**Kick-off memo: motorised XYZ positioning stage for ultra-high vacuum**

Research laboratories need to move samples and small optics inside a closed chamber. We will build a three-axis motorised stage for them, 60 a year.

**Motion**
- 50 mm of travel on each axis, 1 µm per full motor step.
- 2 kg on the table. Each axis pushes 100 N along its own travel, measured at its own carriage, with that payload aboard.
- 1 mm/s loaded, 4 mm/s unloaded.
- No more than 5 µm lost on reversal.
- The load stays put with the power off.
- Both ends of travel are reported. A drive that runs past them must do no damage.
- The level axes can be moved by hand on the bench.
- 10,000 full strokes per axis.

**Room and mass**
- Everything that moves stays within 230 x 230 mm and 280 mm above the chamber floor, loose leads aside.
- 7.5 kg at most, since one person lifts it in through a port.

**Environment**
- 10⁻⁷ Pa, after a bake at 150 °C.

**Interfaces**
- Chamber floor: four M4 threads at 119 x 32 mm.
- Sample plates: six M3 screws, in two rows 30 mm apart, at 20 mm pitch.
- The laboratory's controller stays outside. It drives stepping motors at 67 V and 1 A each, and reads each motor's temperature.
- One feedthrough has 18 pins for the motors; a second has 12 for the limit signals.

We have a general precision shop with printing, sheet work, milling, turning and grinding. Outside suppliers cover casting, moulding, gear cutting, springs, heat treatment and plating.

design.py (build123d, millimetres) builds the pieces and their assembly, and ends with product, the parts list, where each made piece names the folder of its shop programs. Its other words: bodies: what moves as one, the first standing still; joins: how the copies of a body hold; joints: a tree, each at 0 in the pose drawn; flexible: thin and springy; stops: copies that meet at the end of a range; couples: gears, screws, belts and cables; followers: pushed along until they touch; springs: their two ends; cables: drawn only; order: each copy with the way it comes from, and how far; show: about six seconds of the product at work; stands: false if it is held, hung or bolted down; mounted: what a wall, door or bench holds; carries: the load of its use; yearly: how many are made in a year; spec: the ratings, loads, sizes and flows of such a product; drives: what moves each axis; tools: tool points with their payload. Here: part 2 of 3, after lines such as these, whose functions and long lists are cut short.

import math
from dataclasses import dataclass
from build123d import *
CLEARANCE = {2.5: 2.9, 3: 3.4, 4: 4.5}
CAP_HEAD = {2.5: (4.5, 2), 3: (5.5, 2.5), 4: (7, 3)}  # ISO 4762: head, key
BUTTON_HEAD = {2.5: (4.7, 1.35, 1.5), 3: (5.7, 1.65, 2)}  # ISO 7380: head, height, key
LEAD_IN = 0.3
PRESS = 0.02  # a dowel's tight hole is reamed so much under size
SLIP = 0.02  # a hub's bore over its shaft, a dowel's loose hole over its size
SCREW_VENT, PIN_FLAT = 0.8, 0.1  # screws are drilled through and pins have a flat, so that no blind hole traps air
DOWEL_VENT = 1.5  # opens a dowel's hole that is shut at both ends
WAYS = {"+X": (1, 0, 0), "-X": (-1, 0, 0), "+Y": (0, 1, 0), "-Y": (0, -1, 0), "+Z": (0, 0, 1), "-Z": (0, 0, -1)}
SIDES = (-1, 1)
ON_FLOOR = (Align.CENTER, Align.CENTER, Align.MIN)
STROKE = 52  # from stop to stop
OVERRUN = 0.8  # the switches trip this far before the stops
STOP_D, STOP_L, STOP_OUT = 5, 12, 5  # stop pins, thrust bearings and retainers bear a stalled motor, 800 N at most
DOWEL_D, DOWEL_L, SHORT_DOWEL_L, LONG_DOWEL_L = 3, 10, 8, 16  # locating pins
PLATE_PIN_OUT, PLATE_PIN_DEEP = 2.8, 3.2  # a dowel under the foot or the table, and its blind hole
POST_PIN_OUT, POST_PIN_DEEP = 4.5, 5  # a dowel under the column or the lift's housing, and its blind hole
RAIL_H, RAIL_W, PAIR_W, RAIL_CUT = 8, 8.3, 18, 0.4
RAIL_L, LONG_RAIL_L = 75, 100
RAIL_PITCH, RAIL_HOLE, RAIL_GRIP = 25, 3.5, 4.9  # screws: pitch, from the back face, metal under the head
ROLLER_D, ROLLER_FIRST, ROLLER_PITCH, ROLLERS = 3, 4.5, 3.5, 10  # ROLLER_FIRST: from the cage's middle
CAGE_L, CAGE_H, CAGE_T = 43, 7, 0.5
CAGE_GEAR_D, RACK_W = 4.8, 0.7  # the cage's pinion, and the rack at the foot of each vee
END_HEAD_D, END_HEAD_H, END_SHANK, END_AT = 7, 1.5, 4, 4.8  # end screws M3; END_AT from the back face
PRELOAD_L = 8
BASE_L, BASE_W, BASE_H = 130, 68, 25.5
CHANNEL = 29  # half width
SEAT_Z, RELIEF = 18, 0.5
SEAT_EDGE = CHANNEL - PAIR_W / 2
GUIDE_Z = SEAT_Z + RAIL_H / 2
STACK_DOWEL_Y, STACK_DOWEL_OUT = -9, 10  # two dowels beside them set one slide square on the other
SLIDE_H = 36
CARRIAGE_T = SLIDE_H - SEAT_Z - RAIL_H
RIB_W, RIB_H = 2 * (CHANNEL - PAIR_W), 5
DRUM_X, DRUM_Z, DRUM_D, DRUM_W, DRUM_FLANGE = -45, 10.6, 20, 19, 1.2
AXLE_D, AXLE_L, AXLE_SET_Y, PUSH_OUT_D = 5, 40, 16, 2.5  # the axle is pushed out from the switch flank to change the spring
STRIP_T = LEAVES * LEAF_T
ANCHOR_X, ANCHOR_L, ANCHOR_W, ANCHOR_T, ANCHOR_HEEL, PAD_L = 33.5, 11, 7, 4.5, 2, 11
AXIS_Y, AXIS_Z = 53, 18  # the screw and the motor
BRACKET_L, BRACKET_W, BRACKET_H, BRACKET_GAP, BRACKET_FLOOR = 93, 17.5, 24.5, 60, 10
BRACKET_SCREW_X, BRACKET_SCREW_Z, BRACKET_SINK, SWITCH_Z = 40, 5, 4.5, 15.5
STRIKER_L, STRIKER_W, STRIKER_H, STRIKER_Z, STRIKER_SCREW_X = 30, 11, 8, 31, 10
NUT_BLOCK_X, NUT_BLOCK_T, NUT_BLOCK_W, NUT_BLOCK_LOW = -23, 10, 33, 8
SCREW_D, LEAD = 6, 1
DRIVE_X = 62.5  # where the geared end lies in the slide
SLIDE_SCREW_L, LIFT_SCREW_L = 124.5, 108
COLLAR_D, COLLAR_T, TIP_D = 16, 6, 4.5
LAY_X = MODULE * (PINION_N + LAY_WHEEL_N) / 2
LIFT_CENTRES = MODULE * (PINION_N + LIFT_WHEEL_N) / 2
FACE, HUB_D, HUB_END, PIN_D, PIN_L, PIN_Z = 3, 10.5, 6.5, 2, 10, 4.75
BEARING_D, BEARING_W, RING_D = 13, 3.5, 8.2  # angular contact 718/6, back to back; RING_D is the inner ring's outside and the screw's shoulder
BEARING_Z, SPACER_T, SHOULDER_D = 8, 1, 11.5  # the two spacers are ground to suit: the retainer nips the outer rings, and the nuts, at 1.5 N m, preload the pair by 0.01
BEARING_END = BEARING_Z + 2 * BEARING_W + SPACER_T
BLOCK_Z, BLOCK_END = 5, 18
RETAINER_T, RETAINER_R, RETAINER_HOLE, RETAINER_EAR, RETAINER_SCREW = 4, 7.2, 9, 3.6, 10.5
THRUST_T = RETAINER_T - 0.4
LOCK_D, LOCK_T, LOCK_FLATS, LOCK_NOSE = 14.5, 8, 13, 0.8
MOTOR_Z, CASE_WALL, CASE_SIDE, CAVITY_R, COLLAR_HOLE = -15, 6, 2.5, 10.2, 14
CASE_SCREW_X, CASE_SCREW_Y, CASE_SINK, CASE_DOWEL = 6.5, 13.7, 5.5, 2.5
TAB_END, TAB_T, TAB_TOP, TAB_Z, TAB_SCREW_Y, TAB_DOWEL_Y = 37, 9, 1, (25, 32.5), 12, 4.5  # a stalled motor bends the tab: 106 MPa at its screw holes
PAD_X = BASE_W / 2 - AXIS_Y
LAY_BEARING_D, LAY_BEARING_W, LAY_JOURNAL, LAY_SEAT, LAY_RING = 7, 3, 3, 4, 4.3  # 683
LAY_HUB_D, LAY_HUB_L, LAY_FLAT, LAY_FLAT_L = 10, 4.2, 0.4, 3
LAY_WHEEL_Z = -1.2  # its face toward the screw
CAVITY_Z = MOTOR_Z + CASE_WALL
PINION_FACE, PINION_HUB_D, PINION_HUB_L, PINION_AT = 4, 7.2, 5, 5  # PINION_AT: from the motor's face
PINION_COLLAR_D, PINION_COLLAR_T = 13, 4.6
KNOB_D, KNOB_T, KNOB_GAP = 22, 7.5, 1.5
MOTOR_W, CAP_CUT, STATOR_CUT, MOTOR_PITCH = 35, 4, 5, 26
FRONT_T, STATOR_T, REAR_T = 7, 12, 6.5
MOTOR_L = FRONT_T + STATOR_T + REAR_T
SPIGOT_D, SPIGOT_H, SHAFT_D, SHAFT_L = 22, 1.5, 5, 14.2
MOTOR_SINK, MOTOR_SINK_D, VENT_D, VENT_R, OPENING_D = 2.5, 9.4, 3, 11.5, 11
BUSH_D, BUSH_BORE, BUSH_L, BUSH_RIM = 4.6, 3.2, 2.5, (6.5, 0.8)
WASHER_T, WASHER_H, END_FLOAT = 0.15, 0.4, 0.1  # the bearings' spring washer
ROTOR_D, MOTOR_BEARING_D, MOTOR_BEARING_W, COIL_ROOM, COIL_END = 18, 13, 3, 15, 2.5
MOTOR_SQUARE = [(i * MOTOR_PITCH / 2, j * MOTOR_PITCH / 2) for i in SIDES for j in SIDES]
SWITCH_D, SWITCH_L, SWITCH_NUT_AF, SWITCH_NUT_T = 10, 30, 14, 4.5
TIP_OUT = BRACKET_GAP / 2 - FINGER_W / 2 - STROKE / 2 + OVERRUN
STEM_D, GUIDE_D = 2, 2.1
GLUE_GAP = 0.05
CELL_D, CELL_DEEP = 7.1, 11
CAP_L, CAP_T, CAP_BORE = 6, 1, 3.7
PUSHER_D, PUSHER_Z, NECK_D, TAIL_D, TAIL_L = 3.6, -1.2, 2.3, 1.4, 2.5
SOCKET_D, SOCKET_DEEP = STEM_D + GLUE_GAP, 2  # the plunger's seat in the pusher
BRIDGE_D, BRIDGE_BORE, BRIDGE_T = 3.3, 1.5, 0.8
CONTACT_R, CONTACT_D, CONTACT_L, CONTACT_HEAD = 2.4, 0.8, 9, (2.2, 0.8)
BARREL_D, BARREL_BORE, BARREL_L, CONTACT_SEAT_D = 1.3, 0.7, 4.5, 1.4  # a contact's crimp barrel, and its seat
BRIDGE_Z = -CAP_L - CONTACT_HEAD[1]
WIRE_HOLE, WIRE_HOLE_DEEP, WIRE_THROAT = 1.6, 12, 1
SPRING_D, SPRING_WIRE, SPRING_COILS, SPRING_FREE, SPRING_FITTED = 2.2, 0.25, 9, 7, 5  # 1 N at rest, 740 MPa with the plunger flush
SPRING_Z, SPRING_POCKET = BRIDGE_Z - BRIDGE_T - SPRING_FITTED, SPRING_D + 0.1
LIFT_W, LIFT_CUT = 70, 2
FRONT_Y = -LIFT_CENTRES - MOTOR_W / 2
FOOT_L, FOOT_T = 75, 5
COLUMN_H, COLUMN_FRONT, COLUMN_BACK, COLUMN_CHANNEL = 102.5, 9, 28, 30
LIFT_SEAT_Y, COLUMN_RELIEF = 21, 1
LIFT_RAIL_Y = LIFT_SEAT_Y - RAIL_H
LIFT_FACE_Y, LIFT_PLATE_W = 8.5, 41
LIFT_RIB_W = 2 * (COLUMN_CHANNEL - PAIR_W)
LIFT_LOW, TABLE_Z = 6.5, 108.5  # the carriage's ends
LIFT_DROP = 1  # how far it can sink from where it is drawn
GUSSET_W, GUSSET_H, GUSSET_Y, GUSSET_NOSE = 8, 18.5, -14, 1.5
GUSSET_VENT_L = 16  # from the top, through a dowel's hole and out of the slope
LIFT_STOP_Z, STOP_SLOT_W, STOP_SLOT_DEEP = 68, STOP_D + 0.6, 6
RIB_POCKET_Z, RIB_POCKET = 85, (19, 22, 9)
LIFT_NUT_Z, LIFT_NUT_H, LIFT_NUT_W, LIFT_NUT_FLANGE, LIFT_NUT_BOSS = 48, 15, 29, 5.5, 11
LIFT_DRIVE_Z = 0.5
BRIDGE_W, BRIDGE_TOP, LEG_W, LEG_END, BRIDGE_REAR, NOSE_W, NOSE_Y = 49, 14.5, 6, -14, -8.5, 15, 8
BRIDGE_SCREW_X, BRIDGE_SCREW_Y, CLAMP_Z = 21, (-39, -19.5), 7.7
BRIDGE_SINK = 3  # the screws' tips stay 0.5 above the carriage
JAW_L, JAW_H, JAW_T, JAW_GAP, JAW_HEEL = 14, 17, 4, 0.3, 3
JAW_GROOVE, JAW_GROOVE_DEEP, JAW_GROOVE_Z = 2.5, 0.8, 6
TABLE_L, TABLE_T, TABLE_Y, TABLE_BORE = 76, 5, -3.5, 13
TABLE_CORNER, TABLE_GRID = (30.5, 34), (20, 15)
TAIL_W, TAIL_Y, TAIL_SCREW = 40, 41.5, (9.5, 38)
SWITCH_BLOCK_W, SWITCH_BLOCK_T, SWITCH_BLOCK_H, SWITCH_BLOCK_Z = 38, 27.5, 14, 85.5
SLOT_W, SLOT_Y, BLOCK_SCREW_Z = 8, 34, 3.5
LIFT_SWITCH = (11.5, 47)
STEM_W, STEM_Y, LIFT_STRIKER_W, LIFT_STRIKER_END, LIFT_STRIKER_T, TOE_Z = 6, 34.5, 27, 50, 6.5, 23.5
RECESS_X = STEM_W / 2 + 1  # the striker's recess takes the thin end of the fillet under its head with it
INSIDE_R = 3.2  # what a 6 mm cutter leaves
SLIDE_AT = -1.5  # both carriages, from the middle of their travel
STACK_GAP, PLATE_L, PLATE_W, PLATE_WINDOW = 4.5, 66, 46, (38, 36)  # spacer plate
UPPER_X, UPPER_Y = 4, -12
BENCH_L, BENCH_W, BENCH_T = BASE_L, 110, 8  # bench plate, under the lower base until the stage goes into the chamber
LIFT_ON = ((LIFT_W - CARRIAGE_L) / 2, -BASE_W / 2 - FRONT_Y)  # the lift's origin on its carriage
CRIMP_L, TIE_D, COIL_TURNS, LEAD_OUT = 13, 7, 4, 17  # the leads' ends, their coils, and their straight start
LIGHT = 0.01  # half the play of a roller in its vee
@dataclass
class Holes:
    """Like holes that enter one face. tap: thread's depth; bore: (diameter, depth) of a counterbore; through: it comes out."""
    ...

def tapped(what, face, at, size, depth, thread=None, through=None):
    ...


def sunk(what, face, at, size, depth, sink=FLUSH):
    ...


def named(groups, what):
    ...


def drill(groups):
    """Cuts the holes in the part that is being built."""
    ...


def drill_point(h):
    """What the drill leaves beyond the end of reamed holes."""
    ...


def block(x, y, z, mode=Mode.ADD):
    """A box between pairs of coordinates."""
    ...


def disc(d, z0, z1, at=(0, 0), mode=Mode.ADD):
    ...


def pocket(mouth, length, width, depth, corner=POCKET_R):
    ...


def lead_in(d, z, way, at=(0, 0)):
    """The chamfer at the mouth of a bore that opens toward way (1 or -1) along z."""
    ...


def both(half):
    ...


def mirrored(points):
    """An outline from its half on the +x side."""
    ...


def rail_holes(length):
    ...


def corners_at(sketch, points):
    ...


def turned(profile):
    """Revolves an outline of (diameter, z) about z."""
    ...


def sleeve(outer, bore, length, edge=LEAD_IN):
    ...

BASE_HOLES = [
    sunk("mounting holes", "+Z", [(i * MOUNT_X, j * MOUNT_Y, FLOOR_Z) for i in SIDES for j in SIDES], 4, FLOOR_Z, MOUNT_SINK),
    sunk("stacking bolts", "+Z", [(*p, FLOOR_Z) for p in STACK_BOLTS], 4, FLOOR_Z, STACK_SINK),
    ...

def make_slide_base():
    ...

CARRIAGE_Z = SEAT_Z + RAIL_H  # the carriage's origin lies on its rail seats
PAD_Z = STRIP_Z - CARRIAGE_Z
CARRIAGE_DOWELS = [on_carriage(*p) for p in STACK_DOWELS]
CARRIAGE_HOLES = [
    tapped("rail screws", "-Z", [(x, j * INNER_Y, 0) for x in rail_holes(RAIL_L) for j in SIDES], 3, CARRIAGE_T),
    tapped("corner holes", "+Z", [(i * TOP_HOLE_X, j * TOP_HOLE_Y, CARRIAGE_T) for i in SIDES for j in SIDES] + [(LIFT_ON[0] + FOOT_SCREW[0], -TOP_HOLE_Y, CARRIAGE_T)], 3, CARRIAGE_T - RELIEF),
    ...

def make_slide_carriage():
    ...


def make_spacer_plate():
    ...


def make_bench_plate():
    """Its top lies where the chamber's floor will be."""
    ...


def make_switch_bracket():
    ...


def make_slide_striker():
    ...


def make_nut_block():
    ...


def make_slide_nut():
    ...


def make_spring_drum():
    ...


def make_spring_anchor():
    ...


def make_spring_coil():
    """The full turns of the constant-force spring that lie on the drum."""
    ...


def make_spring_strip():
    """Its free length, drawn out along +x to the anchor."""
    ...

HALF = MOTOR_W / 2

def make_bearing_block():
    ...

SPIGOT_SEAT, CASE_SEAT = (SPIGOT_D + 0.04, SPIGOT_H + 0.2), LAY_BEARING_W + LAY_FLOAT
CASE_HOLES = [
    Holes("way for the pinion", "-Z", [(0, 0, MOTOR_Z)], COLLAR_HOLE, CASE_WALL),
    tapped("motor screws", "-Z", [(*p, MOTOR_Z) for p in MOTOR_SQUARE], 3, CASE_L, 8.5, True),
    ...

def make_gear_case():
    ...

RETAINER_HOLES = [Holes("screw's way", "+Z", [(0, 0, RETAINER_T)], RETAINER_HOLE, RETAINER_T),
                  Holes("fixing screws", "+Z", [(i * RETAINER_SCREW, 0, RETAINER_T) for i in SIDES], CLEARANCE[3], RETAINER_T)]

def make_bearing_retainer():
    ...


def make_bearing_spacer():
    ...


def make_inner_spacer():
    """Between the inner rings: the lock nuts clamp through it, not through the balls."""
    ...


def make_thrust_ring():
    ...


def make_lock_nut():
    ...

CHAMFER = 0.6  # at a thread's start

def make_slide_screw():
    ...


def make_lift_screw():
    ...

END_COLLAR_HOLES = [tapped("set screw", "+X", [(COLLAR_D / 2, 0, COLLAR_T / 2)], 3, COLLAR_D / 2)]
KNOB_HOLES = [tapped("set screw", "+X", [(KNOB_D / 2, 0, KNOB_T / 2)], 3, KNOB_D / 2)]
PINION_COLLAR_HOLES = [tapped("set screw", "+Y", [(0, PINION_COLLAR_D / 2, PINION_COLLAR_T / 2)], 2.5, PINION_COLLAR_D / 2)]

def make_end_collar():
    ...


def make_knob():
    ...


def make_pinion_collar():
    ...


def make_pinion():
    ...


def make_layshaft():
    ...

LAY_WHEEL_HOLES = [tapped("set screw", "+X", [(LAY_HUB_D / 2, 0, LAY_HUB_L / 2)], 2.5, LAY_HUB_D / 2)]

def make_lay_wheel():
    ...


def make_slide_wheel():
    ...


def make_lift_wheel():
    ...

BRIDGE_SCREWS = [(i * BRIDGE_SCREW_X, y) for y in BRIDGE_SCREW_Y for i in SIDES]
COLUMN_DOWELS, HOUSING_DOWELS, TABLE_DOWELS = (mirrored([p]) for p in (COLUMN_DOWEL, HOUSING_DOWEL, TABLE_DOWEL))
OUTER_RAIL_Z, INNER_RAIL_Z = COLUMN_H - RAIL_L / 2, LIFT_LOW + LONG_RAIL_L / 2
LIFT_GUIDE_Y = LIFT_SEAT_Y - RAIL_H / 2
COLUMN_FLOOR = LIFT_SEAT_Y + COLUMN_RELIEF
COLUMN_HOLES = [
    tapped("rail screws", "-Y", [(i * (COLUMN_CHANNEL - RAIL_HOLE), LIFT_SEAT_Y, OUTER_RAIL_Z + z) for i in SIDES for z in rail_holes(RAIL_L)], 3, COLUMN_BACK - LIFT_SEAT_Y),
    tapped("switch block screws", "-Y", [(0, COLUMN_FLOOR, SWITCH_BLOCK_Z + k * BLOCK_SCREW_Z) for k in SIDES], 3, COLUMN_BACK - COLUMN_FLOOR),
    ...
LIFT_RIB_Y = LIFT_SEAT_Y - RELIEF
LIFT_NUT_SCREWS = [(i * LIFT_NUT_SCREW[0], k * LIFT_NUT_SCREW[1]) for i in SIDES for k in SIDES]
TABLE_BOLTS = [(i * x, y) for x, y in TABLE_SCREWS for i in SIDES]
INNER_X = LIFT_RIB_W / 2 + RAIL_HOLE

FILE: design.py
LIFT_CARRIAGE_HOLES = [
    tapped("rail screws", "+Y", [(i * INNER_X, LIFT_RAIL_Y, INNER_RAIL_Z + z) for i in SIDES for z in rail_holes(LONG_RAIL_L)[:-1]], 3, LIFT_RAIL_Y - LIFT_FACE_Y),
    tapped("top rail screws", "+Y", [(i * INNER_X, LIFT_RAIL_Y, INNER_RAIL_Z + rail_holes(LONG_RAIL_L)[-1]) for i in SIDES], 3, 13, 6, True),
    tapped("nut screws", "+Y", [(x, LIFT_RIB_Y, LIFT_NUT_Z + z) for x, z in LIFT_NUT_SCREWS], 3, LIFT_RIB_Y - LIFT_FACE_Y),
    tapped("table screws", "+Z", [(*p, TABLE_Z) for p in TABLE_BOLTS[:2]], 3, 10, 8),
    tapped("table screws in the gussets", "+Z", [(*p, TABLE_Z) for p in TABLE_BOLTS[2:]], 3, 10.5),
    Holes("table dowels", "+Z", [(*p, TABLE_Z) for p in TABLE_DOWELS], DOWEL_D - PRESS, SHORT_DOWEL_L - PLATE_PIN_OUT, False, ream=True),
    Holes("dowel vents", "+Z", [(*p, TABLE_Z) for p in TABLE_DOWELS], DOWEL_VENT, GUSSET_VENT_L),
]


def make_lift_carriage():
    with BuildPart() as carriage:
        block(both(LIFT_PLATE_W / 2), (LIFT_FACE_Y, LIFT_RAIL_Y), (LIFT_LOW, TABLE_Z))
        block(both(LIFT_RIB_W / 2), (LIFT_RAIL_Y, LIFT_RIB_Y), (LIFT_LOW, TABLE_Z))
        for x in (-LIFT_PLATE_W / 2, LIFT_PLATE_W / 2 - GUSSET_W):
            with BuildSketch(Plane.YZ.offset(x)):
                Polygon((LIFT_FACE_Y, TABLE_Z - GUSSET_H), (LIFT_FACE_Y, TABLE_Z), (GUSSET_Y, TABLE_Z), (GUSSET_Y, TABLE_Z - GUSSET_NOSE), align=None)
            extrude(amount=GUSSET_W)
        with BuildSketch(Plane.XZ.offset(-LIFT_RIB_Y)):  # the stop pin runs in this slot
            with Locations((0, LIFT_STOP_Z + LIFT_DROP - STROKE / 2)):
                SlotOverall(STROKE + STOP_D, STOP_SLOT_W, rotation=90)
        extrude(amount=STOP_SLOT_DEEP, mode=Mode.SUBTRACT)
        pocket(Plane((0, LIFT_RIB_Y, RIB_POCKET_Z), (1, 0, 0), (0, 1, 0)), *RIB_POCKET)
        drill(LIFT_CARRIAGE_HOLES)
        drill_point(named(LIFT_CARRIAGE_HOLES, "table dowels"))
    return carriage.part


LIFT_NUT_FRONT = LIFT_FACE_Y - LIFT_NUT_FLANGE
LIFT_NUT_HOLES = [
    tapped("lead screw", "+Z", [(0, 0, LIFT_NUT_H / 2)], SCREW_D, LIFT_NUT_H),
    sunk("flange screws", "-Y", [(x, LIFT_NUT_FRONT, z) for x, z in LIFT_NUT_SCREWS], 3, LIFT_NUT_FLANGE, 3),
]


def make_lift_nut():
    half, boss = LIFT_NUT_W / 2, LIFT_NUT_BOSS / 2
    with BuildPart() as nut:
        with BuildSketch() as plan:
            Polygon(*mirrored([(boss, -boss), (boss, LIFT_NUT_FRONT), (half, LIFT_NUT_FRONT), (half, LIFT_FACE_Y)]), align=None)
            chamfer(corners_at(plan, mirrored([(boss, -boss), (half, LIFT_NUT_FRONT)])), 0.8)
        extrude(amount=LIFT_NUT_H / 2, both=True)
        drill(LIFT_NUT_HOLES)
    return nut.part


BRIDGE_LOW, BOSS_TOP, BOSS_FRONT = LIFT_DRIVE_Z + BLOCK_Z, LIFT_DRIVE_Z + BEARING_END, HALF - LIFT_CENTRES + 0.3
LIFT_MOTOR = (0, -LIFT_CENTRES)
LIFT_HOUSING_HOLES = [
    Holes("shoulder", "+Z", [(0, 0, BOSS_TOP)], SHOULDER_D, BOSS_TOP - BRIDGE_LOW),
    Holes("way for the pinion", "+Z", [(*LIFT_MOTOR, BRIDGE_TOP)], COLLAR_HOLE, BRIDGE_TOP - BRIDGE_LOW),
    tapped("retainer screws", "+Z", [(i * RETAINER_SCREW, 0, BOSS_TOP) for i in SIDES], 3, BOSS_TOP - BRIDGE_LOW, 7, True),
    tapped("motor screws", "+Z", [(x, y - LIFT_CENTRES, BRIDGE_TOP) for x, y in MOTOR_SQUARE], 3, BRIDGE_TOP - BRIDGE_LOW),
    Holes("foot screws", "+Z", [(*p, BRIDGE_TOP) for p in BRIDGE_SCREWS], CLEARANCE[3], BRIDGE_TOP, bore=(5.8, BRIDGE_SINK)),
    Holes("foot dowels", "-Z", [(*p, 0) for p in HOUSING_DOWELS], DOWEL_D + SLIP, POST_PIN_DEEP, False, ream=True),
    *[tapped("lead clamp, on either side", face, [(i * BRIDGE_W / 2, -LIFT_CENTRES, CLAMP_Z)], 3, (BRIDGE_W - COLLAR_HOLE) / 2 + 0.5, 9, True) for i, face in zip(SIDES, ("-X", "+X"))],
]


def make_lift_housing():
    half = BRIDGE_W / 2
    with BuildPart() as housing:
        with BuildSketch() as plan:
            Polygon(*mirrored([(half, FRONT_Y), (half, BRIDGE_REAR), (NOSE_W / 2, NOSE_Y)]), align=None)
            chamfer(corners_at(plan, mirrored([(half, FRONT_Y)])), LIFT_CUT)
        extrude(amount=BOSS_TOP)
        block(both(half), (FRONT_Y, BOSS_FRONT), (BRIDGE_TOP, BOSS_TOP), Mode.SUBTRACT)
        block(both(half - LEG_W), (FRONT_Y, NOSE_Y), (0, BRIDGE_LOW), Mode.SUBTRACT)
        block(both(half), (LEG_END, NOSE_Y), (0, BRIDGE_LOW), Mode.SUBTRACT)
        disc(BEARING_D, LIFT_DRIVE_Z + BEARING_Z, BOSS_TOP, mode=Mode.SUBTRACT)
        lead_in(BEARING_D, BOSS_TOP, 1)
        disc(SPIGOT_SEAT[0], BRIDGE_TOP - SPIGOT_SEAT[1], BRIDGE_TOP, LIFT_MOTOR, Mode.SUBTRACT)
        lead_in(SPIGOT_SEAT[0], BRIDGE_TOP, 1, LIFT_MOTOR)
        drill(LIFT_HOUSING_HOLES)
    return housing.part


JAW_LOW = LIFT_DRIVE_Z - CLAMP_Z
JAW_HOLES = [Holes("clamp screw", "+Z", [(0, 0, JAW_T)], CLEARANCE[3], JAW_T)]


def make_clamp_jaw():
    """Two meet on their heels only, so the screw closes the groove on the leads that are laid in it in the chamber."""
    with BuildPart() as jaw:
        block(both(JAW_L / 2), (JAW_LOW, JAW_LOW + JAW_H), (0, JAW_T))
        block(both(JAW_L / 2), (JAW_GROOVE_Z - JAW_GROOVE / 2, JAW_GROOVE_Z + JAW_GROOVE / 2), (JAW_T - JAW_GROOVE_DEEP, JAW_T), Mode.SUBTRACT)
        block(both(JAW_L / 2), (JAW_LOW + JAW_HEEL, JAW_LOW + JAW_H), (JAW_T - JAW_GAP, JAW_T), Mode.SUBTRACT)
        drill(JAW_HOLES)
    return jaw.part


TAIL_BOLTS = [(i * TAIL_SCREW[0], TAIL_SCREW[1]) for i in SIDES]
TABLE_HOLES = [
    Holes("screw's way", "+Z", [(0, 0, TABLE_T)], TABLE_BORE, TABLE_T),
    sunk("carriage and striker screws", "+Z", [(*p, TABLE_T) for p in TABLE_BOLTS + TAIL_BOLTS], 3, TABLE_T),
    Holes("carriage dowels", "-Z", [(*p, 0) for p in TABLE_DOWELS], DOWEL_D + SLIP, PLATE_PIN_DEEP, False, ream=True),
    tapped("load holes", "+Z", [(i * x, TABLE_Y + j * y, TABLE_T) for (x, y), across in ((TABLE_CORNER, SIDES), (TABLE_GRID, (-1, 0, 1))) for i in across for j in SIDES], 3, TABLE_T),
]


def make_table():
    half, front, rear = LIFT_W / 2, TABLE_Y - TABLE_L / 2, TABLE_Y + TABLE_L / 2
    with BuildPart() as table:
        with BuildSketch() as plan:
            Polygon(*mirrored([(half, front), (half, rear), (TAIL_W / 2, rear), (TAIL_W / 2, TAIL_Y)]), align=None)
            chamfer(corners_at(plan, mirrored([(half, front), (half, rear)])), LIFT_CUT)
            fillet(corners_at(plan, mirrored([(TAIL_W / 2, rear)])), INSIDE_R)
        extrude(amount=TABLE_T)
        drill(TABLE_HOLES)
    return table.part


SWITCH_BLOCK_HOLES = [
    tapped("switches", "+Z", [(i * LIFT_SWITCH[0], LIFT_SWITCH[1], SWITCH_BLOCK_H / 2) for i in SIDES], SWITCH_D, SWITCH_BLOCK_H),
    sunk("column screws", "+Y", [(0, SLOT_Y, k * BLOCK_SCREW_Z) for k in SIDES], 3, SLOT_Y - COLUMN_BACK),
]


def make_lift_switch_block():
    with BuildPart() as switch_block:
        block(both(SWITCH_BLOCK_W / 2), (COLUMN_BACK, COLUMN_BACK + SWITCH_BLOCK_T), both(SWITCH_BLOCK_H / 2))
        block(both(SLOT_W / 2), (SLOT_Y, COLUMN_BACK + SWITCH_BLOCK_T), both(SWITCH_BLOCK_H / 2), Mode.SUBTRACT)
        drill(SWITCH_BLOCK_HOLES)
    return switch_block.part


TOE_TOP = TOE_Z - TABLE_Z  # the striker's origin lies under the table
LIFT_STRIKER_HOLES = [tapped("table screws", "+Z", [(*p, 0) for p in TAIL_BOLTS], 3, LIFT_STRIKER_T)]


def make_lift_striker():
    half, stem = LIFT_STRIKER_W / 2, STEM_W / 2
    with BuildPart() as striker:
        with BuildSketch(Plane.XZ.offset(-STEM_Y)) as side:
            Polygon((half, 0), (-half, 0), (-half, -LIFT_STRIKER_T), (-stem, -LIFT_STRIKER_T), (-stem, TOE_TOP), (-half, TOE_TOP), (-half, TOE_TOP - STEM_W),
                    (stem, TOE_TOP - STEM_W), (stem, -LIFT_STRIKER_T), (half, -LIFT_STRIKER_T), align=None)
            fillet(corners_at(side, [(-stem, -LIFT_STRIKER_T), (stem, -LIFT_STRIKER_T), (-stem, TOE_TOP)]), INSIDE_R)
        extrude(amount=STEM_Y - LIFT_STRIKER_END)
        block((-half, RECESS_X), (TAIL_Y, LIFT_STRIKER_END), (TOE_TOP + INSIDE_R, 0), Mode.SUBTRACT)  # passes the upper switch
        drill(LIFT_STRIKER_HOLES)
    return striker.part


# ================================================================ limit switch
SWITCH_BODY = [(0, -SWITCH_L), (SWITCH_D - 2 * CHAMFER, -SWITCH_L), (SWITCH_D, CHAMFER - SWITCH_L), (SWITCH_D, -CHAMFER), (SWITCH_D - 2 * CHAMFER, 0),
               (CELL_D, 0), (CELL_D, -CELL_DEEP), (SPRING_POCKET, -CELL_DEEP), (SPRING_POCKET, SPRING_Z), (0, SPRING_Z)]
SEAT_FLOOR = BRIDGE_Z - CONTACT_L
SWITCH_HOLES = [
    Holes("wire ways", "-Z", [(i * CONTACT_R, 0, -SWITCH_L) for i in SIDES], WIRE_HOLE, WIRE_HOLE_DEEP, False),
    Holes("contact seats", "+Z", [(i * CONTACT_R, 0, -CELL_DEEP) for i in SIDES], CONTACT_SEAT_D, -CELL_DEEP - SEAT_FLOOR, False),
    Holes("throats", "-Z", [(i * CONTACT_R, 0, WIRE_HOLE_DEEP - SWITCH_L) for i in SIDES], WIRE_THROAT, SEAT_FLOOR + SWITCH_L - WIRE_HOLE_DEEP),
]
STEM_END, PUSHER_BACK, TAIL_END = PUSHER_Z - SOCKET_DEEP, TIP_OUT - CAP_L, BRIDGE_Z - TAIL_L
PLUNGER = [(0, STEM_END), (STEM_D - 0.4, STEM_END), (STEM_D, STEM_END + 0.2), (STEM_D, TIP_OUT - LEAD_IN), (STEM_D - 2 * LEAD_IN, TIP_OUT), (0, TIP_OUT)]
PUSHER = [(0, TAIL_END), (TAIL_D - 0.4, TAIL_END), (TAIL_D, TAIL_END + 0.2), (TAIL_D, BRIDGE_Z), (NECK_D, BRIDGE_Z), (NECK_D, PUSHER_BACK), (PUSHER_D, PUSHER_BACK),
          (PUSHER_D, PUSHER_Z), (SOCKET_D, PUSHER_Z), (SOCKET_D, STEM_END), (0, STEM_END)]
SWITCH_BRIDGE = sleeve(BRIDGE_D, BRIDGE_BORE, BRIDGE_T, 0.05)
SWITCH_CAP = [(CAP_BORE, 0), *sleeve(CELL_D - GLUE_GAP, GUIDE_D, CAP_L, 0.2)[1:], (GUIDE_D, CAP_L - CAP_T), (CAP_BORE, CAP_L - CAP_T)]


def make_switch_body():
    with BuildPart() as body:
        turned(SWITCH_BODY)
        drill(SWITCH_HOLES)
    return body.part


def make_switch_plunger():
    """The metal tip that the striker meets; the pusher keeps it out of the circuit."""
    with BuildPart() as plunger:
        turned(PLUNGER)
    return plunger.part


def make_switch_pusher():
    """Insulating: its shoulder lifts the bridge off the contacts, and its tail centres bridge and spring."""
    with BuildPart() as pusher:
        turned(PUSHER)
    return pusher.part


def make_switch_bridge():
    """The spring holds it under the heads of the two contacts. It rocks on the pusher's tail, and so meets both though they differ by 0.3.
    It passes 0.35 clear of their shanks, so the switch opens however it lies."""
    with BuildPart() as bridge:
        turned(SWITCH_BRIDGE)
    return bridge.part


def make_switch_cap():
    """Guides plunger and pusher, and holds the contacts down in their seats."""
    with BuildPart() as cap:
        turned(SWITCH_CAP)
    return cap.part


def make_switch_spring():
    with BuildPart() as spring:
        Cylinder(SPRING_D / 2, SPRING_FITTED, align=ON_FLOOR)
        Hole(SPRING_D / 2 - SPRING_WIRE)
    return spring.part


# ================================================================ bought parts
def make_contact():
    """It is crimped to its lead first; the lead is then drawn back through the body until the barrel stands on the floor of its seat."""
    with BuildPart() as contact:
        disc(CONTACT_HEAD[0], 0, CONTACT_HEAD[1])
        disc(CONTACT_D, -CONTACT_L, 0)
        disc(BARREL_D, -CONTACT_L, BARREL_L - CONTACT_L)
        disc(BARREL_BORE, -CONTACT_L, BARREL_L - CONTACT_L - 0.5, mode=Mode.SUBTRACT)
    return contact.part


def socket(key, top, deep):
    with BuildSketch(Plane.XY.offset(top)) as hexagon:
        RegularPolygon(key / 2, 6, major_radius=False)
    extrude(hexagon.sketch, -deep, mode=Mode.SUBTRACT)


def shank(d, length):
    return [(0, -length), (0.76 * d, -length), (d, 0.12 * d - length), (d, 0)]


def make_cap_screw(d, length):
    head, key = CAP_HEAD[d]
    with BuildPart() as screw:
        turned([*shank(d, length), (head, 0), (head, 0.9 * d), (head - 0.2 * d, d), (0, d)])
        socket(key, d, 0.55 * d)
        Hole(SCREW_VENT / 2)
    return screw.part


def make_button_screw(d, length):
    head, tall, key = BUTTON_HEAD[d]
    with BuildPart() as screw:
        with BuildSketch(Plane.XZ):
            with BuildLine():
                Polyline((0.65 * key, tall), (0, tall), *[(across / 2, z) for across, z in shank(d, length)], (head / 2, 0), (head / 2, 0.3))
                RadiusArc((head / 2, 0.3), (0.65 * key, tall), -d)
            make_face()
        revolve(axis=Axis.Z)
        socket(key, tall, 0.65 * tall)
        Hole(SCREW_VENT / 2)
    return screw.part


def make_set_screw(d, length):
    with BuildPart() as screw:
        turned([*shank(d, length), (0, 0)])
        socket(d / 2, 0, 0.4 * length)
    return screw.part


def make_hex_nut(d, flats, tall):
    with BuildPart() as nut:
        with BuildSketch():
            RegularPolygon(flats / 2, 6, major_radius=False)
        extrude(amount=tall)
        with BuildSketch(Plane.XZ):
            Polygon((d / 2, 0), (flats * 0.48, 0), (flats * 0.6, flats * 0.07), (flats * 0.6, tall - flats * 0.07), (flats * 0.48, tall), (d / 2, tall), align=None)
        revolve(axis=Axis.Z, mode=Mode.INTERSECT)
    return nut.part


def make_dowel(d, length, vented=True):
    with BuildPart() as dowel:
        turned(sleeve(d, 0, length, d / 10))
        if vented:
            block((d / 2 - PIN_FLAT, d), both(d), (0, length), Mode.SUBTRACT)
    return dowel.part


def make_spring_pin():
    with BuildPart() as pin:
        turned(sleeve(PIN_D, PIN_D - 0.8, PIN_L, 0.15))
        block((0, PIN_D), both(0.1), (0, PIN_L), Mode.SUBTRACT)
    return pin.part


def make_ring(outer, bore, width):
    with BuildPart() as ring:
        turned(sleeve(outer, bore, width, 0.1))
    return ring.part


def make_rail(length):
    """Along x. Its back lies on y = 0 and its vee faces +y; the seat is z = 0."""
    apex = PAIR_W / 2 - ROLLER_D / math.sqrt(2) - LIGHT
    mouth = RAIL_W - apex
    with BuildPart() as rail:
        with BuildSketch(Plane.YZ) as section:
            Polygon((0, 0), (RAIL_W, 0), (RAIL_W, RAIL_H / 2 - mouth), (apex, RAIL_H / 2), (RAIL_W, RAIL_H / 2 + mouth), (RAIL_W, RAIL_H), (0, RAIL_H), align=None)
            chamfer(corners_at(section, [(0, 0), (0, RAIL_H)]), RAIL_CUT)
        extrude(amount=length / 2, both=True)
        block(both(length / 2), ((PAIR_W - CAGE_GEAR_D) / 2 - LIGHT, RAIL_W), ((RAIL_H - RACK_W) / 2, (RAIL_H + RACK_W) / 2), Mode.SUBTRACT)
        drill([sunk("fixing screws", "+Z", [(x, RAIL_HOLE, RAIL_H) for x in rail_holes(length)], 3, RAIL_H, RAIL_H - RAIL_GRIP),
               *[Holes("end screw", face, [(i * length / 2, END_AT, RAIL_H / 2)], 3, END_SHANK + 1) for i, face in zip(SIDES, ("-X", "+X"))]])
    return rail.part


def make_roller_cage():
    with BuildPart() as cage:
        Box(CAGE_L, CAGE_T, CAGE_H)
        Cylinder(CAGE_GEAR_D / 2, RACK_W - 0.2)
        for k in range(ROLLERS // 2):
            for i in SIDES:
                with Locations((i * (ROLLER_FIRST + k * ROLLER_PITCH), 0, 0)):
                    Cylinder(ROLLER_D / 2, ROLLER_D - 0.1, rotation=(i * (45 if k % 2 else -45), 0, 0))
    return cage.part


def make_end_screw():
    with BuildPart() as screw:
        turned([*shank(3, END_SHANK), (END_HEAD_D, 0), (END_HEAD_D, END_HEAD_H - LEAD_IN), (END_HEAD_D - 2 * LEAD_IN, END_HEAD_H), (0, END_HEAD_H)])
        for x, y in ((1.7, 0.35), (0.35, 1.7)):
            block(both(x), both(y), (END_HEAD_H - 1, END_HEAD_H), Mode.SUBTRACT)
        Hole(SCREW_VENT / 2)
    return screw.part


def make_crimp_socket():
    with BuildPart() as crimp:
        turned([(0, 0), (1.6, 0), (1.6, 4), (2.2, 4), (2.2, CRIMP_L), (1.5, CRIMP_L), (1.5, 6), (0, 6)])
    return crimp.part


def make_cable_tie():
    with BuildPart() as tie:
        Cylinder(TIE_D / 2 + 0.8, 2.5)
        block((TIE_D / 2, TIE_D / 2 + 3.5), both(2), both(2))
        Hole(TIE_D / 2)
    return tie.part


def motor_square(top, tall, cut):
    with BuildSketch(Plane.XY.offset(top)) as square:
        Rectangle(MOTOR_W, MOTOR_W)
        chamfer(square.vertices(), cut)
        with Locations(*MOTOR_SQUARE):
            Circle(1.6, mode=Mode.SUBTRACT)
    extrude(square.sketch, -tall)


BUSH_Z = REAR_T / 2 - MOTOR_L
FRONT_BEARING_Z, REAR_BEARING_Z = COIL_END - FRONT_T, -FRONT_T - STATOR_T - COIL_END - MOTOR_BEARING_W


def make_motor_front_cap():
    with BuildPart() as cap:
        motor_square(0, FRONT_T, CAP_CUT)
        disc(SPIGOT_D, 0, SPIGOT_H)
        disc(2 * COIL_ROOM, -FRONT_T, FRONT_BEARING_Z, mode=Mode.SUBTRACT)
        disc(MOTOR_BEARING_D, FRONT_BEARING_Z, FRONT_BEARING_Z + MOTOR_BEARING_W, mode=Mode.SUBTRACT)
        Hole(OPENING_D / 2 - 1)
    return cap.part


def make_motor_rear_cap():
    with BuildPart() as cap:
        motor_square(REAR_T - MOTOR_L, REAR_T, CAP_CUT)
        disc(2 * COIL_ROOM, REAR_BEARING_Z + MOTOR_BEARING_W, REAR_T - MOTOR_L, mode=Mode.SUBTRACT)
        disc(MOTOR_BEARING_D, REAR_BEARING_Z - WASHER_H, REAR_BEARING_Z + MOTOR_BEARING_W, mode=Mode.SUBTRACT)
        Hole(OPENING_D / 2, MOTOR_L)
        with PolarLocations(VENT_R, 4):
            Hole(VENT_D / 2, MOTOR_L)
        for p in MOTOR_SQUARE:
            disc(MOTOR_SINK_D, -MOTOR_L, MOTOR_SINK - MOTOR_L, p, Mode.SUBTRACT)
        drill([Holes("lead bush", "+X", [(HALF, 0, BUSH_Z)], BUSH_D, 4)])
    return cap.part


def make_motor_bush():
    """Keeps the leads off the cap's edge."""
    rim, tall = BUSH_RIM
    with BuildPart() as bush:
        turned([(BUSH_BORE, -BUSH_L), (BUSH_D, -BUSH_L), (BUSH_D, 0), (rim, 0), (rim, tall), (BUSH_BORE + 2 * LEAD_IN, tall), (BUSH_BORE, tall - LEAD_IN)])
    return bush.part


def make_motor_washer():
    """A bowed spring washer, as it lies pressed between the rear cap and its bearing."""
    r, low = MOTOR_BEARING_D / 2 - 0.1, REAR_BEARING_Z - WASHER_H
    with BuildPart() as washer:
        with BuildSketch(Plane.XZ):
            with BuildLine():
                arcs = [ThreePointArc((-r, z), (0, z + WASHER_H - WASHER_T), (r, z)) for z in (low, low + WASHER_T)]
                for end in (0, 1):
                    Line(*[arc @ end for arc in arcs])
            make_face()
        extrude(amount=r, both=True)
        disc(2 * r - 0.1, low - 1, low + 1, mode=Mode.INTERSECT)
        Hole(OPENING_D / 2, 2 * MOTOR_L)
    return washer.part


def make_motor_stator():
    with BuildPart() as stator:
        motor_square(-FRONT_T, STATOR_T, STATOR_CUT)
        with BuildSketch(Plane.XY.offset(-FRONT_T)):  # eight slots, leaving eight poles with their shoes
            Circle(COIL_ROOM - 0.5)
            Circle(ROTOR_D / 2 + 1.2, mode=Mode.SUBTRACT)
            with PolarLocations(COIL_ROOM - 3, 8):
                Rectangle(6, 3, mode=Mode.SUBTRACT)
            with PolarLocations(ROTOR_D / 2 + 0.5, 8, 22.5):
                Rectangle(2, 1.5)
            Circle(ROTOR_D / 2 + 0.15)
        extrude(amount=-STATOR_T, mode=Mode.SUBTRACT)
    return stator.part


def make_motor_coil():
    with BuildPart() as coil:
        with BuildSketch(Plane.YZ.offset(ROTOR_D / 2 + 1.3)):
            with Locations((0, -FRONT_T - STATOR_T / 2)):
                RectangleRounded(7, STATOR_T + 4, 2)
                Rectangle(3, STATOR_T, mode=Mode.SUBTRACT)
        extrude(amount=3.6)
    return coil.part


def make_motor_rotor(rear):
    with BuildPart() as rotor:
        turned([(0, rear), (SHAFT_D - 0.6, rear), (SHAFT_D, rear + 0.3), (SHAFT_D, SHAFT_L - 0.3), (SHAFT_D - 0.6, SHAFT_L), (0, SHAFT_L)])
        disc(SHAFT_D + 2, REAR_BEARING_Z + MOTOR_BEARING_W + END_FLOAT, FRONT_BEARING_Z)
        disc(ROTOR_D - 2, -FRONT_T - STATOR_T, -FRONT_T)  # the magnet, between two toothed cups
        for z in (-FRONT_T - STATOR_T, -FRONT_T - 5):
            disc(ROTOR_D, z, z + 5)
    return rotor.part


# ================================================================ where things lie
def frame(origin, z, x=None):
    return Plane(origin, x_dir=x and WAYS[x], z_dir=WAYS[z]).location


def seats(holes, lift=0):
    """Where the screws of these holes bear: on the counterbore's floor, or lift above the face."""
    return [frame(p, holes.face) * Pos(0, 0, lift - (holes.bore[1] if holes.bore else 0)) for p in holes.at]


def within(frames, places):
    return [f * p for f in frames for p in places]


SLIDES = [Pos(0, 0, BENCH_T) * Rot(0, 0, -90), Pos(UPPER_X, UPPER_Y, BENCH_T + SLIDE_H + STACK_GAP)]  # the stage stands on its bench plate
CARRIAGES = within(SLIDES, [Pos(SLIDE_AT, 0, CARRIAGE_Z)])
LIFT = CARRIAGES[1] * Pos(*LIFT_ON, CARRIAGE_T + FOOT_T)
TABLE = LIFT * Pos(0, 0, TABLE_Z)
GEARBOXES = within(SLIDES, [frame((DRIVE_X, AXIS_Y, AXIS_Z), "-X", "+Y")])
DRIVES = [*GEARBOXES, LIFT * Pos(0, 0, LIFT_DRIVE_Z)]
MOTORS = [*within(GEARBOXES, [Pos(0, 0, MOTOR_Z)]), LIFT * frame((*LIFT_MOTOR, BRIDGE_TOP), "-Z", "+X")]
PINIONS = [m * Pos(0, 0, PINION_AT) * Rot(0, 0, a) for m, a in zip(MOTORS, (0, 0, 90))]
PINION_COLLARS = within(PINIONS, [Pos(0, 0, (PINION_HUB_L - PINION_COLLAR_T) / 2)])
LAYSHAFTS = within(GEARBOXES, [Pos(LAY_X, 0, 0) * Rot(0, 0, -90)])
LAY_WHEELS = within(LAYSHAFTS, [Pos(0, 0, LAY_WHEEL_Z - FACE - LAY_HUB_L)])
SCREWS = [*GEARBOXES, DRIVES[2] * Rot(0, 0, -90)]
RETAINERS = [d * Pos(0, 0, BEARING_END) * Rot(0, 0, a) for d, a in zip(DRIVES, (90, 90, 0))]

KNOBS = within(MOTORS[:2], [Pos(0, 0, -MOTOR_L - KNOB_GAP - KNOB_T) * Rot(0, 0, 200)])
COLLARS = within(GEARBOXES, [Pos(0, 0, SLIDE_SCREW_L - COLLAR_T) * Rot(0, 0, 205)])
NUT_BLOCKS = within(CARRIAGES, [Pos(NUT_BLOCK_X, AXIS_Y, AXIS_Z - CARRIAGE_Z)])
BRACKETS = within(SLIDES, [Pos(0, -BASE_W / 2, 0)])
STRIKERS = within(CARRIAGES, [Pos(0, -BASE_W / 2, STRIKER_Z - CARRIAGE_Z)])
DRUMS = within(SLIDES, [frame((DRUM_X, 0, DRUM_Z), "-Y", "+X")])
LIFT_NUT = LIFT * Pos(0, 0, LIFT_NUT_Z)
SWITCH_BLOCK = LIFT * Pos(0, 0, SWITCH_BLOCK_Z)
JAWS = [LIFT * frame((BRIDGE_W / 2, -LIFT_CENTRES, CLAMP_Z), "+X", "+Y"), LIFT * frame((BRIDGE_W / 2 + 2 * JAW_T, -LIFT_CENTRES, CLAMP_Z), "-X", "-Y")]
OUTER_RAILS = [*within(SLIDES, [Pos(0, j * CHANNEL, SEAT_Z) * Rot(0, 0, 90 + 90 * j) for j in SIDES]),
               *[LIFT * frame((i * COLUMN_CHANNEL, LIFT_SEAT_Y, OUTER_RAIL_Z), "-Y", x) for i, x in zip(SIDES, ("-Z", "+Z"))]]
INNER_RAILS = within(CARRIAGES, [frame((0, j * RIB_W / 2, 0), "-Z", x) for j, x in zip(SIDES, ("+X", "-X"))])
LONG_RAILS = [LIFT * frame((i * LIFT_RIB_W / 2, LIFT_RAIL_Y, INNER_RAIL_Z), "+Y", x) for i, x in zip(SIDES, ("-Z", "+Z"))]
LIFT_CAGE_Z = COLUMN_H - (COLUMN_H - LIFT_LOW - STROKE + LIFT_DROP) / 2 - (STROKE - LIFT_DROP) / 2
CAGES = [*within(SLIDES, [Pos(SLIDE_AT / 2, j * SEAT_EDGE, GUIDE_Z) for j in SIDES]),
         *[LIFT * frame((i * (COLUMN_CHANNEL - PAIR_W / 2), LIFT_GUIDE_Y, LIFT_CAGE_Z), "-Y", "+Z") for i in SIDES]]
PRELOADS = [*within(SLIDES, seats(named(BASE_HOLES, "preload screws"))), *within([LIFT], seats(named(COLUMN_HOLES, "preload screws")))]
LOW_SWITCH_Z = TABLE_Z - LIFT_STRIKER_T - LIFT_DROP + OVERRUN - TIP_OUT
HIGH_SWITCH_Z = TOE_Z + STROKE - LIFT_DROP - OVERRUN + TIP_OUT
SWITCHES = [*within(BRACKETS, [frame((i * BRACKET_GAP / 2, -BRACKET_W / 2, SWITCH_Z), z, "+Y") * Rot(0, 0, 40) for i, z in zip(SIDES, ("+X", "-X"))]),
            LIFT * frame((*LIFT_SWITCH, LOW_SWITCH_Z), "+Z", "+X"), LIFT * frame((-LIFT_SWITCH[0], LIFT_SWITCH[1], HIGH_SWITCH_Z), "-Z", "+X")]
SWITCH_NUTS = [*within(BRACKETS, [frame((i * BRACKET_L / 2, -BRACKET_W / 2, SWITCH_Z), z, "+Y") * Rot(0, 0, 8) for i, z in zip(SIDES, ("-X", "+X"))]),
               *[SWITCH_BLOCK * frame((-k * LIFT_SWITCH[0], LIFT_SWITCH[1], k * SWITCH_BLOCK_H / 2), z, "+Y") for k, z in zip(SIDES, ("-Z", "+Z"))]]


FIXED = ("frame", "X carriage", "Y carriage")  # the body that carries each axis
MOVING = ("X carriage", "Y carriage", "Z carriage")


def lead(body, starts, out, d, route, rests_on, tie_at, far_end, across):
    """Wires that leave starts along out, twist along route, and wind into a tied coil between tie_at and far_end, across wide.
    Gives each wire's points, the place of its crimp socket, and the places of the two ties."""
    tie_at, far_end, *route = [Vector(x, y, z + BENCH_T) for x, y, z in (tie_at, far_end, *route)]  # given from the lower base's underside
    tie_at, out, across = Vector(tie_at), Vector(out), Vector(across) / 2
    along = (Vector(far_end) - tie_at) / 2
    normal = along.cross(across).normalized()
    heading = normal.cross(along).normalized()
    wires, ends = [], []
    for k, start in enumerate(starts):
        points = [[body, list(start), list(out)], [body, list(start + out * LEAD_OUT), list(out)]]
        spine = [Vector(points[-1][1]), *map(Vector, route), tie_at]
        for n, (before, here, after) in enumerate(zip(spine, spine[1:], spine[2:])):
            ahead = (after - before).normalized()
            twist = Plane(here, z_dir=ahead).x_dir.rotate(Axis((0, 0, 0), ahead), 360 * k / len(starts) + 120 * n)
            points.append([rests_on if n else body, list(here + twist * d * (0.4 + 0.12 * len(starts))), list(ahead)])
        for step in range(4 * COIL_TURNS + 2):
            strand, turn = k + len(starts) * (step // 4), math.pi / 2 * step
            spread, phase = (0.55 + 0.3 * math.sin(turn / 2) ** 2) * math.sqrt(strand + 0.5), 2.4 * strand
            radial = across * math.sin(turn) - along * math.cos(turn)
            at = tie_at + along + radial + (radial.normalized() * math.cos(phase) + normal * math.sin(phase)) * spread
            points.append([rests_on, list(at), list((across * math.cos(turn) + along * math.sin(turn)).normalized())])
        end = tie_at + along * 1.25 + across * 0.5 + normal * math.copysign(7.5, normal.Z) + heading * 6 * (k - len(starts) / 2)
        points.append([rests_on, list(end), list(along.normalized())])
        wires.append({"d": d, "finish": "#b4561a plastic", "through": points})
        ends.append(Plane(end, z_dir=along).location)
    return {"wires": wires, "sockets": ends, "ties": [Plane(tie_at + along * (1 + i), along * i, heading).location for i in SIDES], "body": rests_on}


def switch_lead(n, *path):
    starts = [(SWITCHES[n] * Pos(i * CONTACT_R, 0, SEAT_FLOOR)).position for i in SIDES]
    return lead(FIXED[n // 2], starts, Plane(SWITCHES[n]).z_dir * -1, 0.9, *path)


def motor_lead(a, strands, d, *path):
    """Six wires share the bush in the rear cap: 0 to 3 are the phases, 4 and 5 the thermocouple."""
    starts = [(MOTORS[a] * Pos(HALF - 3, 0, BUSH_Z) * Rot(60 * k, 0, 0) * Pos(0, 1, 0)).position for k in strands]
    return lead(FIXED[a], starts, Plane(MOTORS[a]).x_dir, d, *path)


PHASES, THERMOCOUPLE = range(4), (4, 5)
LEADS = [
    motor_lead(0, PHASES, 0.9, [(100, -108, 17), (118, -128, 13)], "frame", (132, -150, 7), (160, -190, 7), (30, 21, 0)),
    motor_lead(0, THERMOCOUPLE, 0.6, [(102, -106, 16), (128, -120, 11)], "frame", (152, -128, 6), (190, -146, 6), (14, 30, 0)),
    motor_lead(1, PHASES, 0.9, [(116, 90, 58), (148, 108, 50), (180, 125, 34)], "frame", (199, 150, 22), (239, 145, 46), (14, 20, -16)),
    motor_lead(1, THERMOCOUPLE, 0.6, [(114, 92, 57), (146, 112, 47), (176, 132, 28)], "frame", (200, 156, 7), (234, 180, 7), (-18, 26, 0)),
    motor_lead(2, PHASES, 0.9, [(43, -38, 118), (54, -51, 116)], "Y carriage", (66, -63, 120), (85, -113, 142), (-16, -12, -8)),
    motor_lead(2, THERMOCOUPLE, 0.7, [(43, -40, 117), (55, -56, 114)], "Y carriage", (67, -72, 110), (83, -135, 101), (-16, -8, -12)),
    switch_lead(0, [(-54, 74, 24), (-76, 82, 31), (-105, 100, 20)], "frame", (-128, 112, 6), (-168, 128, 6), (12, 32, 0)),
    switch_lead(1, [(-47, -74, 13), (-54, -88, 8), (-66, -108, 3)], "frame", (-78, -124, 6), (-104, -160, 6), (-28, 20, 0)),
    switch_lead(2, [(-72, -59, 54), (-88, -68, 47), (-104, -78, 36)], "frame", (-118, -88, 27), (-150, -104, 7), (-16, 30, 0)),
    switch_lead(3, [(82, -56, 53), (116, -67, 36), (142, -82, 17)], "frame", (166, -86, 6), (208, -92, 6), (5, 32, 0)),
    switch_lead(4, [(6, 56, 141), (-28, 70, 142), (-44, 73, 143)], "Y carriage", (-57, 75, 143), (-93, 106, 127), (-4, 4, 30)),
    switch_lead(5, [(-8, 48, 194), (2, 51, 195), (14, 55, 189), (16, 59, 165), (8, 63, 142), (-28, 73, 140), (-56, 84, 135), (-66, 95, 108)], "Y carriage", (-68, 103, 79), (-97, 130, 54), (-14, 12, 26)),
]


def rail_screws(rails, length):
    return within(rails, [Pos(x, RAIL_HOLE, RAIL_GRIP) for x in rail_holes(length)])


def end_screws(rails, length):
    return within(rails, [frame((i * length / 2, END_AT, RAIL_H / 2), z) for i, z in zip(SIDES, ("-X", "+X"))])


def on_shaft(hubs, holes, shaft, length):
    """Set screws with their tips on a shaft of that radius."""
    return within(hubs, seats(holes, shaft + length - holes.depth))


if __name__ == "__main__":
    base, carriage, bracket, striker = make_slide_base(), make_slide_carriage(), make_switch_bracket(), make_slide_striker()
    nut_block, slide_nut, drum, anchor = make_nut_block(), make_slide_nut(), make_spring_drum(), make_spring_anchor()
    spring_coil, strip, crimp, tie = make_spring_coil(), make_spring_strip(), make_crimp_socket(), make_cable_tie()
    bearing_block, case, retainer, spacer, thrust_ring = make_bearing_block(), make_gear_case(), make_bearing_retainer(), make_bearing_spacer(), make_thrust_ring()
    lock_nut, slide_screw, collar, knob, jaw = make_lock_nut(), make_slide_screw(), make_end_collar(), make_knob(), make_clamp_jaw()
    pinion, pinion_collar, layshaft, lay_wheel, slide_wheel = make_pinion(), make_pinion_collar(), make_layshaft(), make_lay_wheel(), make_slide_wheel()
    switch, plunger, switch_spring, contact = make_switch_body(), make_switch_plunger(), make_switch_spring(), make_contact()
    rail, long_rail, cage, end_screw = make_rail(RAIL_L), make_rail(LONG_RAIL_L), make_roller_cage(), make_end_screw()
    front_cap, stator, rear_cap, coil = make_motor_front_cap(), make_motor_stator(), make_motor_rear_cap(), make_motor_coil()
    rotor, motor_bearing = make_motor_rotor(-MOTOR_L - KNOB_GAP - KNOB_T), make_ring(MOTOR_BEARING_D, SHAFT_D + 0.04, MOTOR_BEARING_W)
    motor_washer, switch_cap, stop_pin, pinion_grub = make_motor_washer(), make_switch_cap(), make_dowel(STOP_D, STOP_L), make_set_screw(2.5, 4)
    inner_spacer, pusher, bridge, motor_bush = make_inner_spacer(), make_switch_pusher(), make_switch_bridge(), make_motor_bush()
    inner_718, outer_718 = make_ring(RING_D, SCREW_D, BEARING_W), make_ring(BEARING_D, RING_D + 0.2, BEARING_W)
    inner_683, outer_683 = make_ring(LAY_RING, LAY_JOURNAL, LAY_BEARING_W), make_ring(LAY_BEARING_D, LAY_RING + 0.2, LAY_BEARING_W)
    m3 = {length: make_cap_screw(3, length) for length in (8, 10, 12, 16, 20)}
    m25 = {length: make_cap_screw(2.5, length) for length in (PRELOAD_L, 20)}
    m4 = {length: make_cap_screw(4, length) for length in (16, 25)}
    motor_screw, retainer_screw, grub, short_grub = make_button_screw(3, 30), make_button_screw(3, 10), make_set_screw(3, 5), make_set_screw(2.5, 3)
    preload_nut, switch_nut = make_hex_nut(2.5, 5, 2), make_hex_nut(SWITCH_D, SWITCH_NUT_AF, SWITCH_NUT_T)
    dowel, case_dowel, axle, spring_pin = make_dowel(DOWEL_D, DOWEL_L), make_dowel(CASE_DOWEL, 8), make_dowel(AXLE_D, AXLE_L, vented=False), make_spring_pin()
    short_dowel, long_dowel = make_dowel(DOWEL_D, SHORT_DOWEL_L), make_dowel(DOWEL_D, LONG_DOWEL_L)
    bearings = within(DRIVES, [Pos(0, 0, BEARING_Z), Pos(0, 0, BEARING_END - BEARING_W)])
    lay_bearings = within(LAYSHAFTS, [Pos(0, 0, CAVITY_Z - LAY_BEARING_W), Pos(0, 0, BLOCK_Z)])
    assembly = Compound(children=[
        *[p * base for p in SLIDES],  # Slide base
        *[p * carriage for p in CARRIAGES],  # Slide carriage
        SLIDES[1] * Pos(0, 0, -STACK_GAP) * make_spacer_plate(),  # Spacer plate-1
        SLIDES[0] * make_bench_plate(),  # Bench plate-1
        *[SLIDES[0] * p * m4[16] for p in seats(named(BASE_HOLES, "mounting holes"))],  # Bench screw
        *[SLIDES[1] * p * m4[25] for p in seats(named(BASE_HOLES, "stacking bolts"))],  # Stacking bolt
        *[CARRIAGES[0] * Pos(*p, CARRIAGE_T + STACK_DOWEL_OUT - LONG_DOWEL_L) * long_dowel for p in CARRIAGE_DOWELS],  # Stacking dowel
        *[p * rail for p in OUTER_RAILS],  # Outer rail
        *[p * rail for p in INNER_RAILS],  # Inner rail
        *[p * long_rail for p in LONG_RAILS],  # Long rail
        *[p * cage for p in CAGES],  # Roller cage
        *[p * m3[10] for p in rail_screws(OUTER_RAILS, RAIL_L)],  # Outer rail screw
        *[p * m3[10] for p in rail_screws(INNER_RAILS, RAIL_L)],  # Inner rail screw
        *[p * m3[8] for p in rail_screws(LONG_RAILS, LONG_RAIL_L)],  # Long rail screw
        *[p * end_screw for p in end_screws(OUTER_RAILS, RAIL_L)],  # Outer end screw
        *[p * end_screw for p in end_screws(INNER_RAILS, RAIL_L) + end_screws(LONG_RAILS, LONG_RAIL_L)],  # Inner end screw
        *[p * Pos(0, 0, PRELOAD_L - BASE_W / 2 + CHANNEL) * m25[PRELOAD_L] for p in PRELOADS],  # Preload screw
        *[p * preload_nut for p in PRELOADS],  # Preload nut
        *[p * stop_pin for p in within(SLIDES, seats(named(BASE_HOLES, "stop pins"), STOP_OUT - STOP_L)) + within([LIFT], seats(named(COLUMN_HOLES, "stop pin"), COLUMN_FLOOR - COLUMN_BACK))],  # Stop pin
        *[p * drum for p in DRUMS],  # Spring drum
        *[p * spring_coil for p in DRUMS],  # Spring coil
        *[p * strip for p in DRUMS],  # Spring strip
        *[p * Pos(0, 0, -AXLE_L / 2) * axle for p in DRUMS],  # Drum axle
        *[p * grub for p in on_shaft(SLIDES, named(BASE_HOLES, "axle set screw"), AXLE_D / 2, 5)],  # Axle set screw
        *[p * Pos(ANCHOR_X, 0, PAD_Z - STRIP_T) * anchor for p in CARRIAGES],  # Spring anchor
        *[p * m3[16] for p in within(CARRIAGES, seats(named(CARRIAGE_HOLES, "spring screw")))],  # Anchor screw
        *[p * bearing_block for p in GEARBOXES],  # Bearing block
        *[p * m4[16] for p in within(GEARBOXES, [frame((PAD_X + TAB_T, TAB_SCREW_Y, z), "+X") for z in TAB_Z])],  # Block screw
        *[p * dowel for p in within(SLIDES, seats(named(BASE_HOLES, "bearing block dowels"), -DOWEL_L / 2))],  # Block dowel
        *[p * case for p in GEARBOXES],  # Gear case
        *[p * m25[20] for p in within(GEARBOXES, seats(named(CASE_HOLES, "case screws")))],  # Case screw
        *[p * case_dowel for p in within(GEARBOXES, seats(named(CASE_HOLES, "dowels"), -4))],  # Case dowel
        *[p * outer_718 for p in bearings],  # Screw bearing outer
        *[p * inner_718 for p in bearings],  # Screw bearing inner
        *[p * Pos(0, 0, BEARING_Z + BEARING_W) * spacer for p in DRIVES],  # Bearing spacer
        *[p * Pos(0, 0, BEARING_Z + BEARING_W) * inner_spacer for p in DRIVES],  # Inner spacer
        *[p * retainer for p in RETAINERS],  # Bearing retainer
        *[p * retainer_screw for p in within(RETAINERS, seats(named(RETAINER_HOLES, "fixing screws")))],  # Retainer screw
        *[p * Pos(0, 0, BEARING_END) * thrust_ring for p in DRIVES],  # Thrust ring
        *[p * lock_nut for p in within(DRIVES, [Pos(0, 0, BEARING_END + THRUST_T + k * LOCK_T) for k in range(2)])],  # Lock nut
        *[p * slide_screw for p in GEARBOXES],  # Slide screw
        SCREWS[2] * make_lift_screw(),  # Lift screw-1
        *[p * slide_wheel for p in GEARBOXES],  # Slide wheel
        SCREWS[2] * make_lift_wheel(),  # Lift wheel-1
        *[p * spring_pin for p in within(SCREWS, [frame((-PIN_L / 2, 0, PIN_Z), "+X")])],  # Cross pin
        *[p * collar for p in COLLARS],  # End collar
        *[p * grub for p in on_shaft(COLLARS, END_COLLAR_HOLES[0], TIP_D / 2, 5)],  # Collar set screw
        *[p * layshaft for p in LAYSHAFTS],  # Layshaft
        *[p * lay_wheel for p in LAY_WHEELS],  # Lay wheel
        *[p * short_grub for p in on_shaft(LAY_WHEELS, LAY_WHEEL_HOLES[0], LAY_SEAT / 2 - LAY_FLAT, 3)],  # Wheel set screw
        *[p * outer_683 for p in lay_bearings],  # Lay bearing outer
        *[p * inner_683 for p in lay_bearings],  # Lay bearing inner
        *[p * front_cap for p in MOTORS],  # Motor front cap
        *[p * stator for p in MOTORS],  # Motor stator
        *[p * rear_cap for p in MOTORS],  # Motor rear cap
        *[p * coil for p in within(MOTORS, [Rot(0, 0, 45 * k) for k in range(8)])],  # Motor coil
        *[p * motor_bearing for p in within(MOTORS, [Pos(0, 0, FRONT_BEARING_Z), Pos(0, 0, REAR_BEARING_Z)])],  # Motor bearing
        *[p * motor_washer for p in MOTORS],  # Motor washer
        *[p * frame((HALF, 0, BUSH_Z), "+X") * motor_bush for p in MOTORS],  # Motor bush
        *[p * rotor for p in MOTORS[:2]],  # Slide rotor
        MOTORS[2] * make_motor_rotor(REAR_BEARING_Z),  # Lift rotor-1
        *[p * motor_screw for p in within(MOTORS, [frame((*p, MOTOR_SINK - MOTOR_L), "-Z") for p in MOTOR_SQUARE])],  # Motor screw
        *[p * pinion for p in PINIONS],  # Pinion
        *[p * pinion_collar for p in PINION_COLLARS],  # Pinion collar
        *[p * pinion_grub for p in on_shaft(PINION_COLLARS, PINION_COLLAR_HOLES[0], SHAFT_D / 2, 4)],  # Pinion set screw
        *[p * knob for p in KNOBS],  # Knob
        *[p * grub for p in on_shaft(KNOBS, KNOB_HOLES[0], SHAFT_D / 2, 5)],  # Knob set screw
        *[p * nut_block for p in NUT_BLOCKS],  # Nut block
        *[p * m3[8] for p in within(CARRIAGES, seats(named(CARRIAGE_HOLES, "nut block screws")))],  # Wing screw
        *[p * frame((NUT_BLOCK_T / 2, 0, 0), "-X", "+Y") * slide_nut for p in NUT_BLOCKS],  # Slide nut
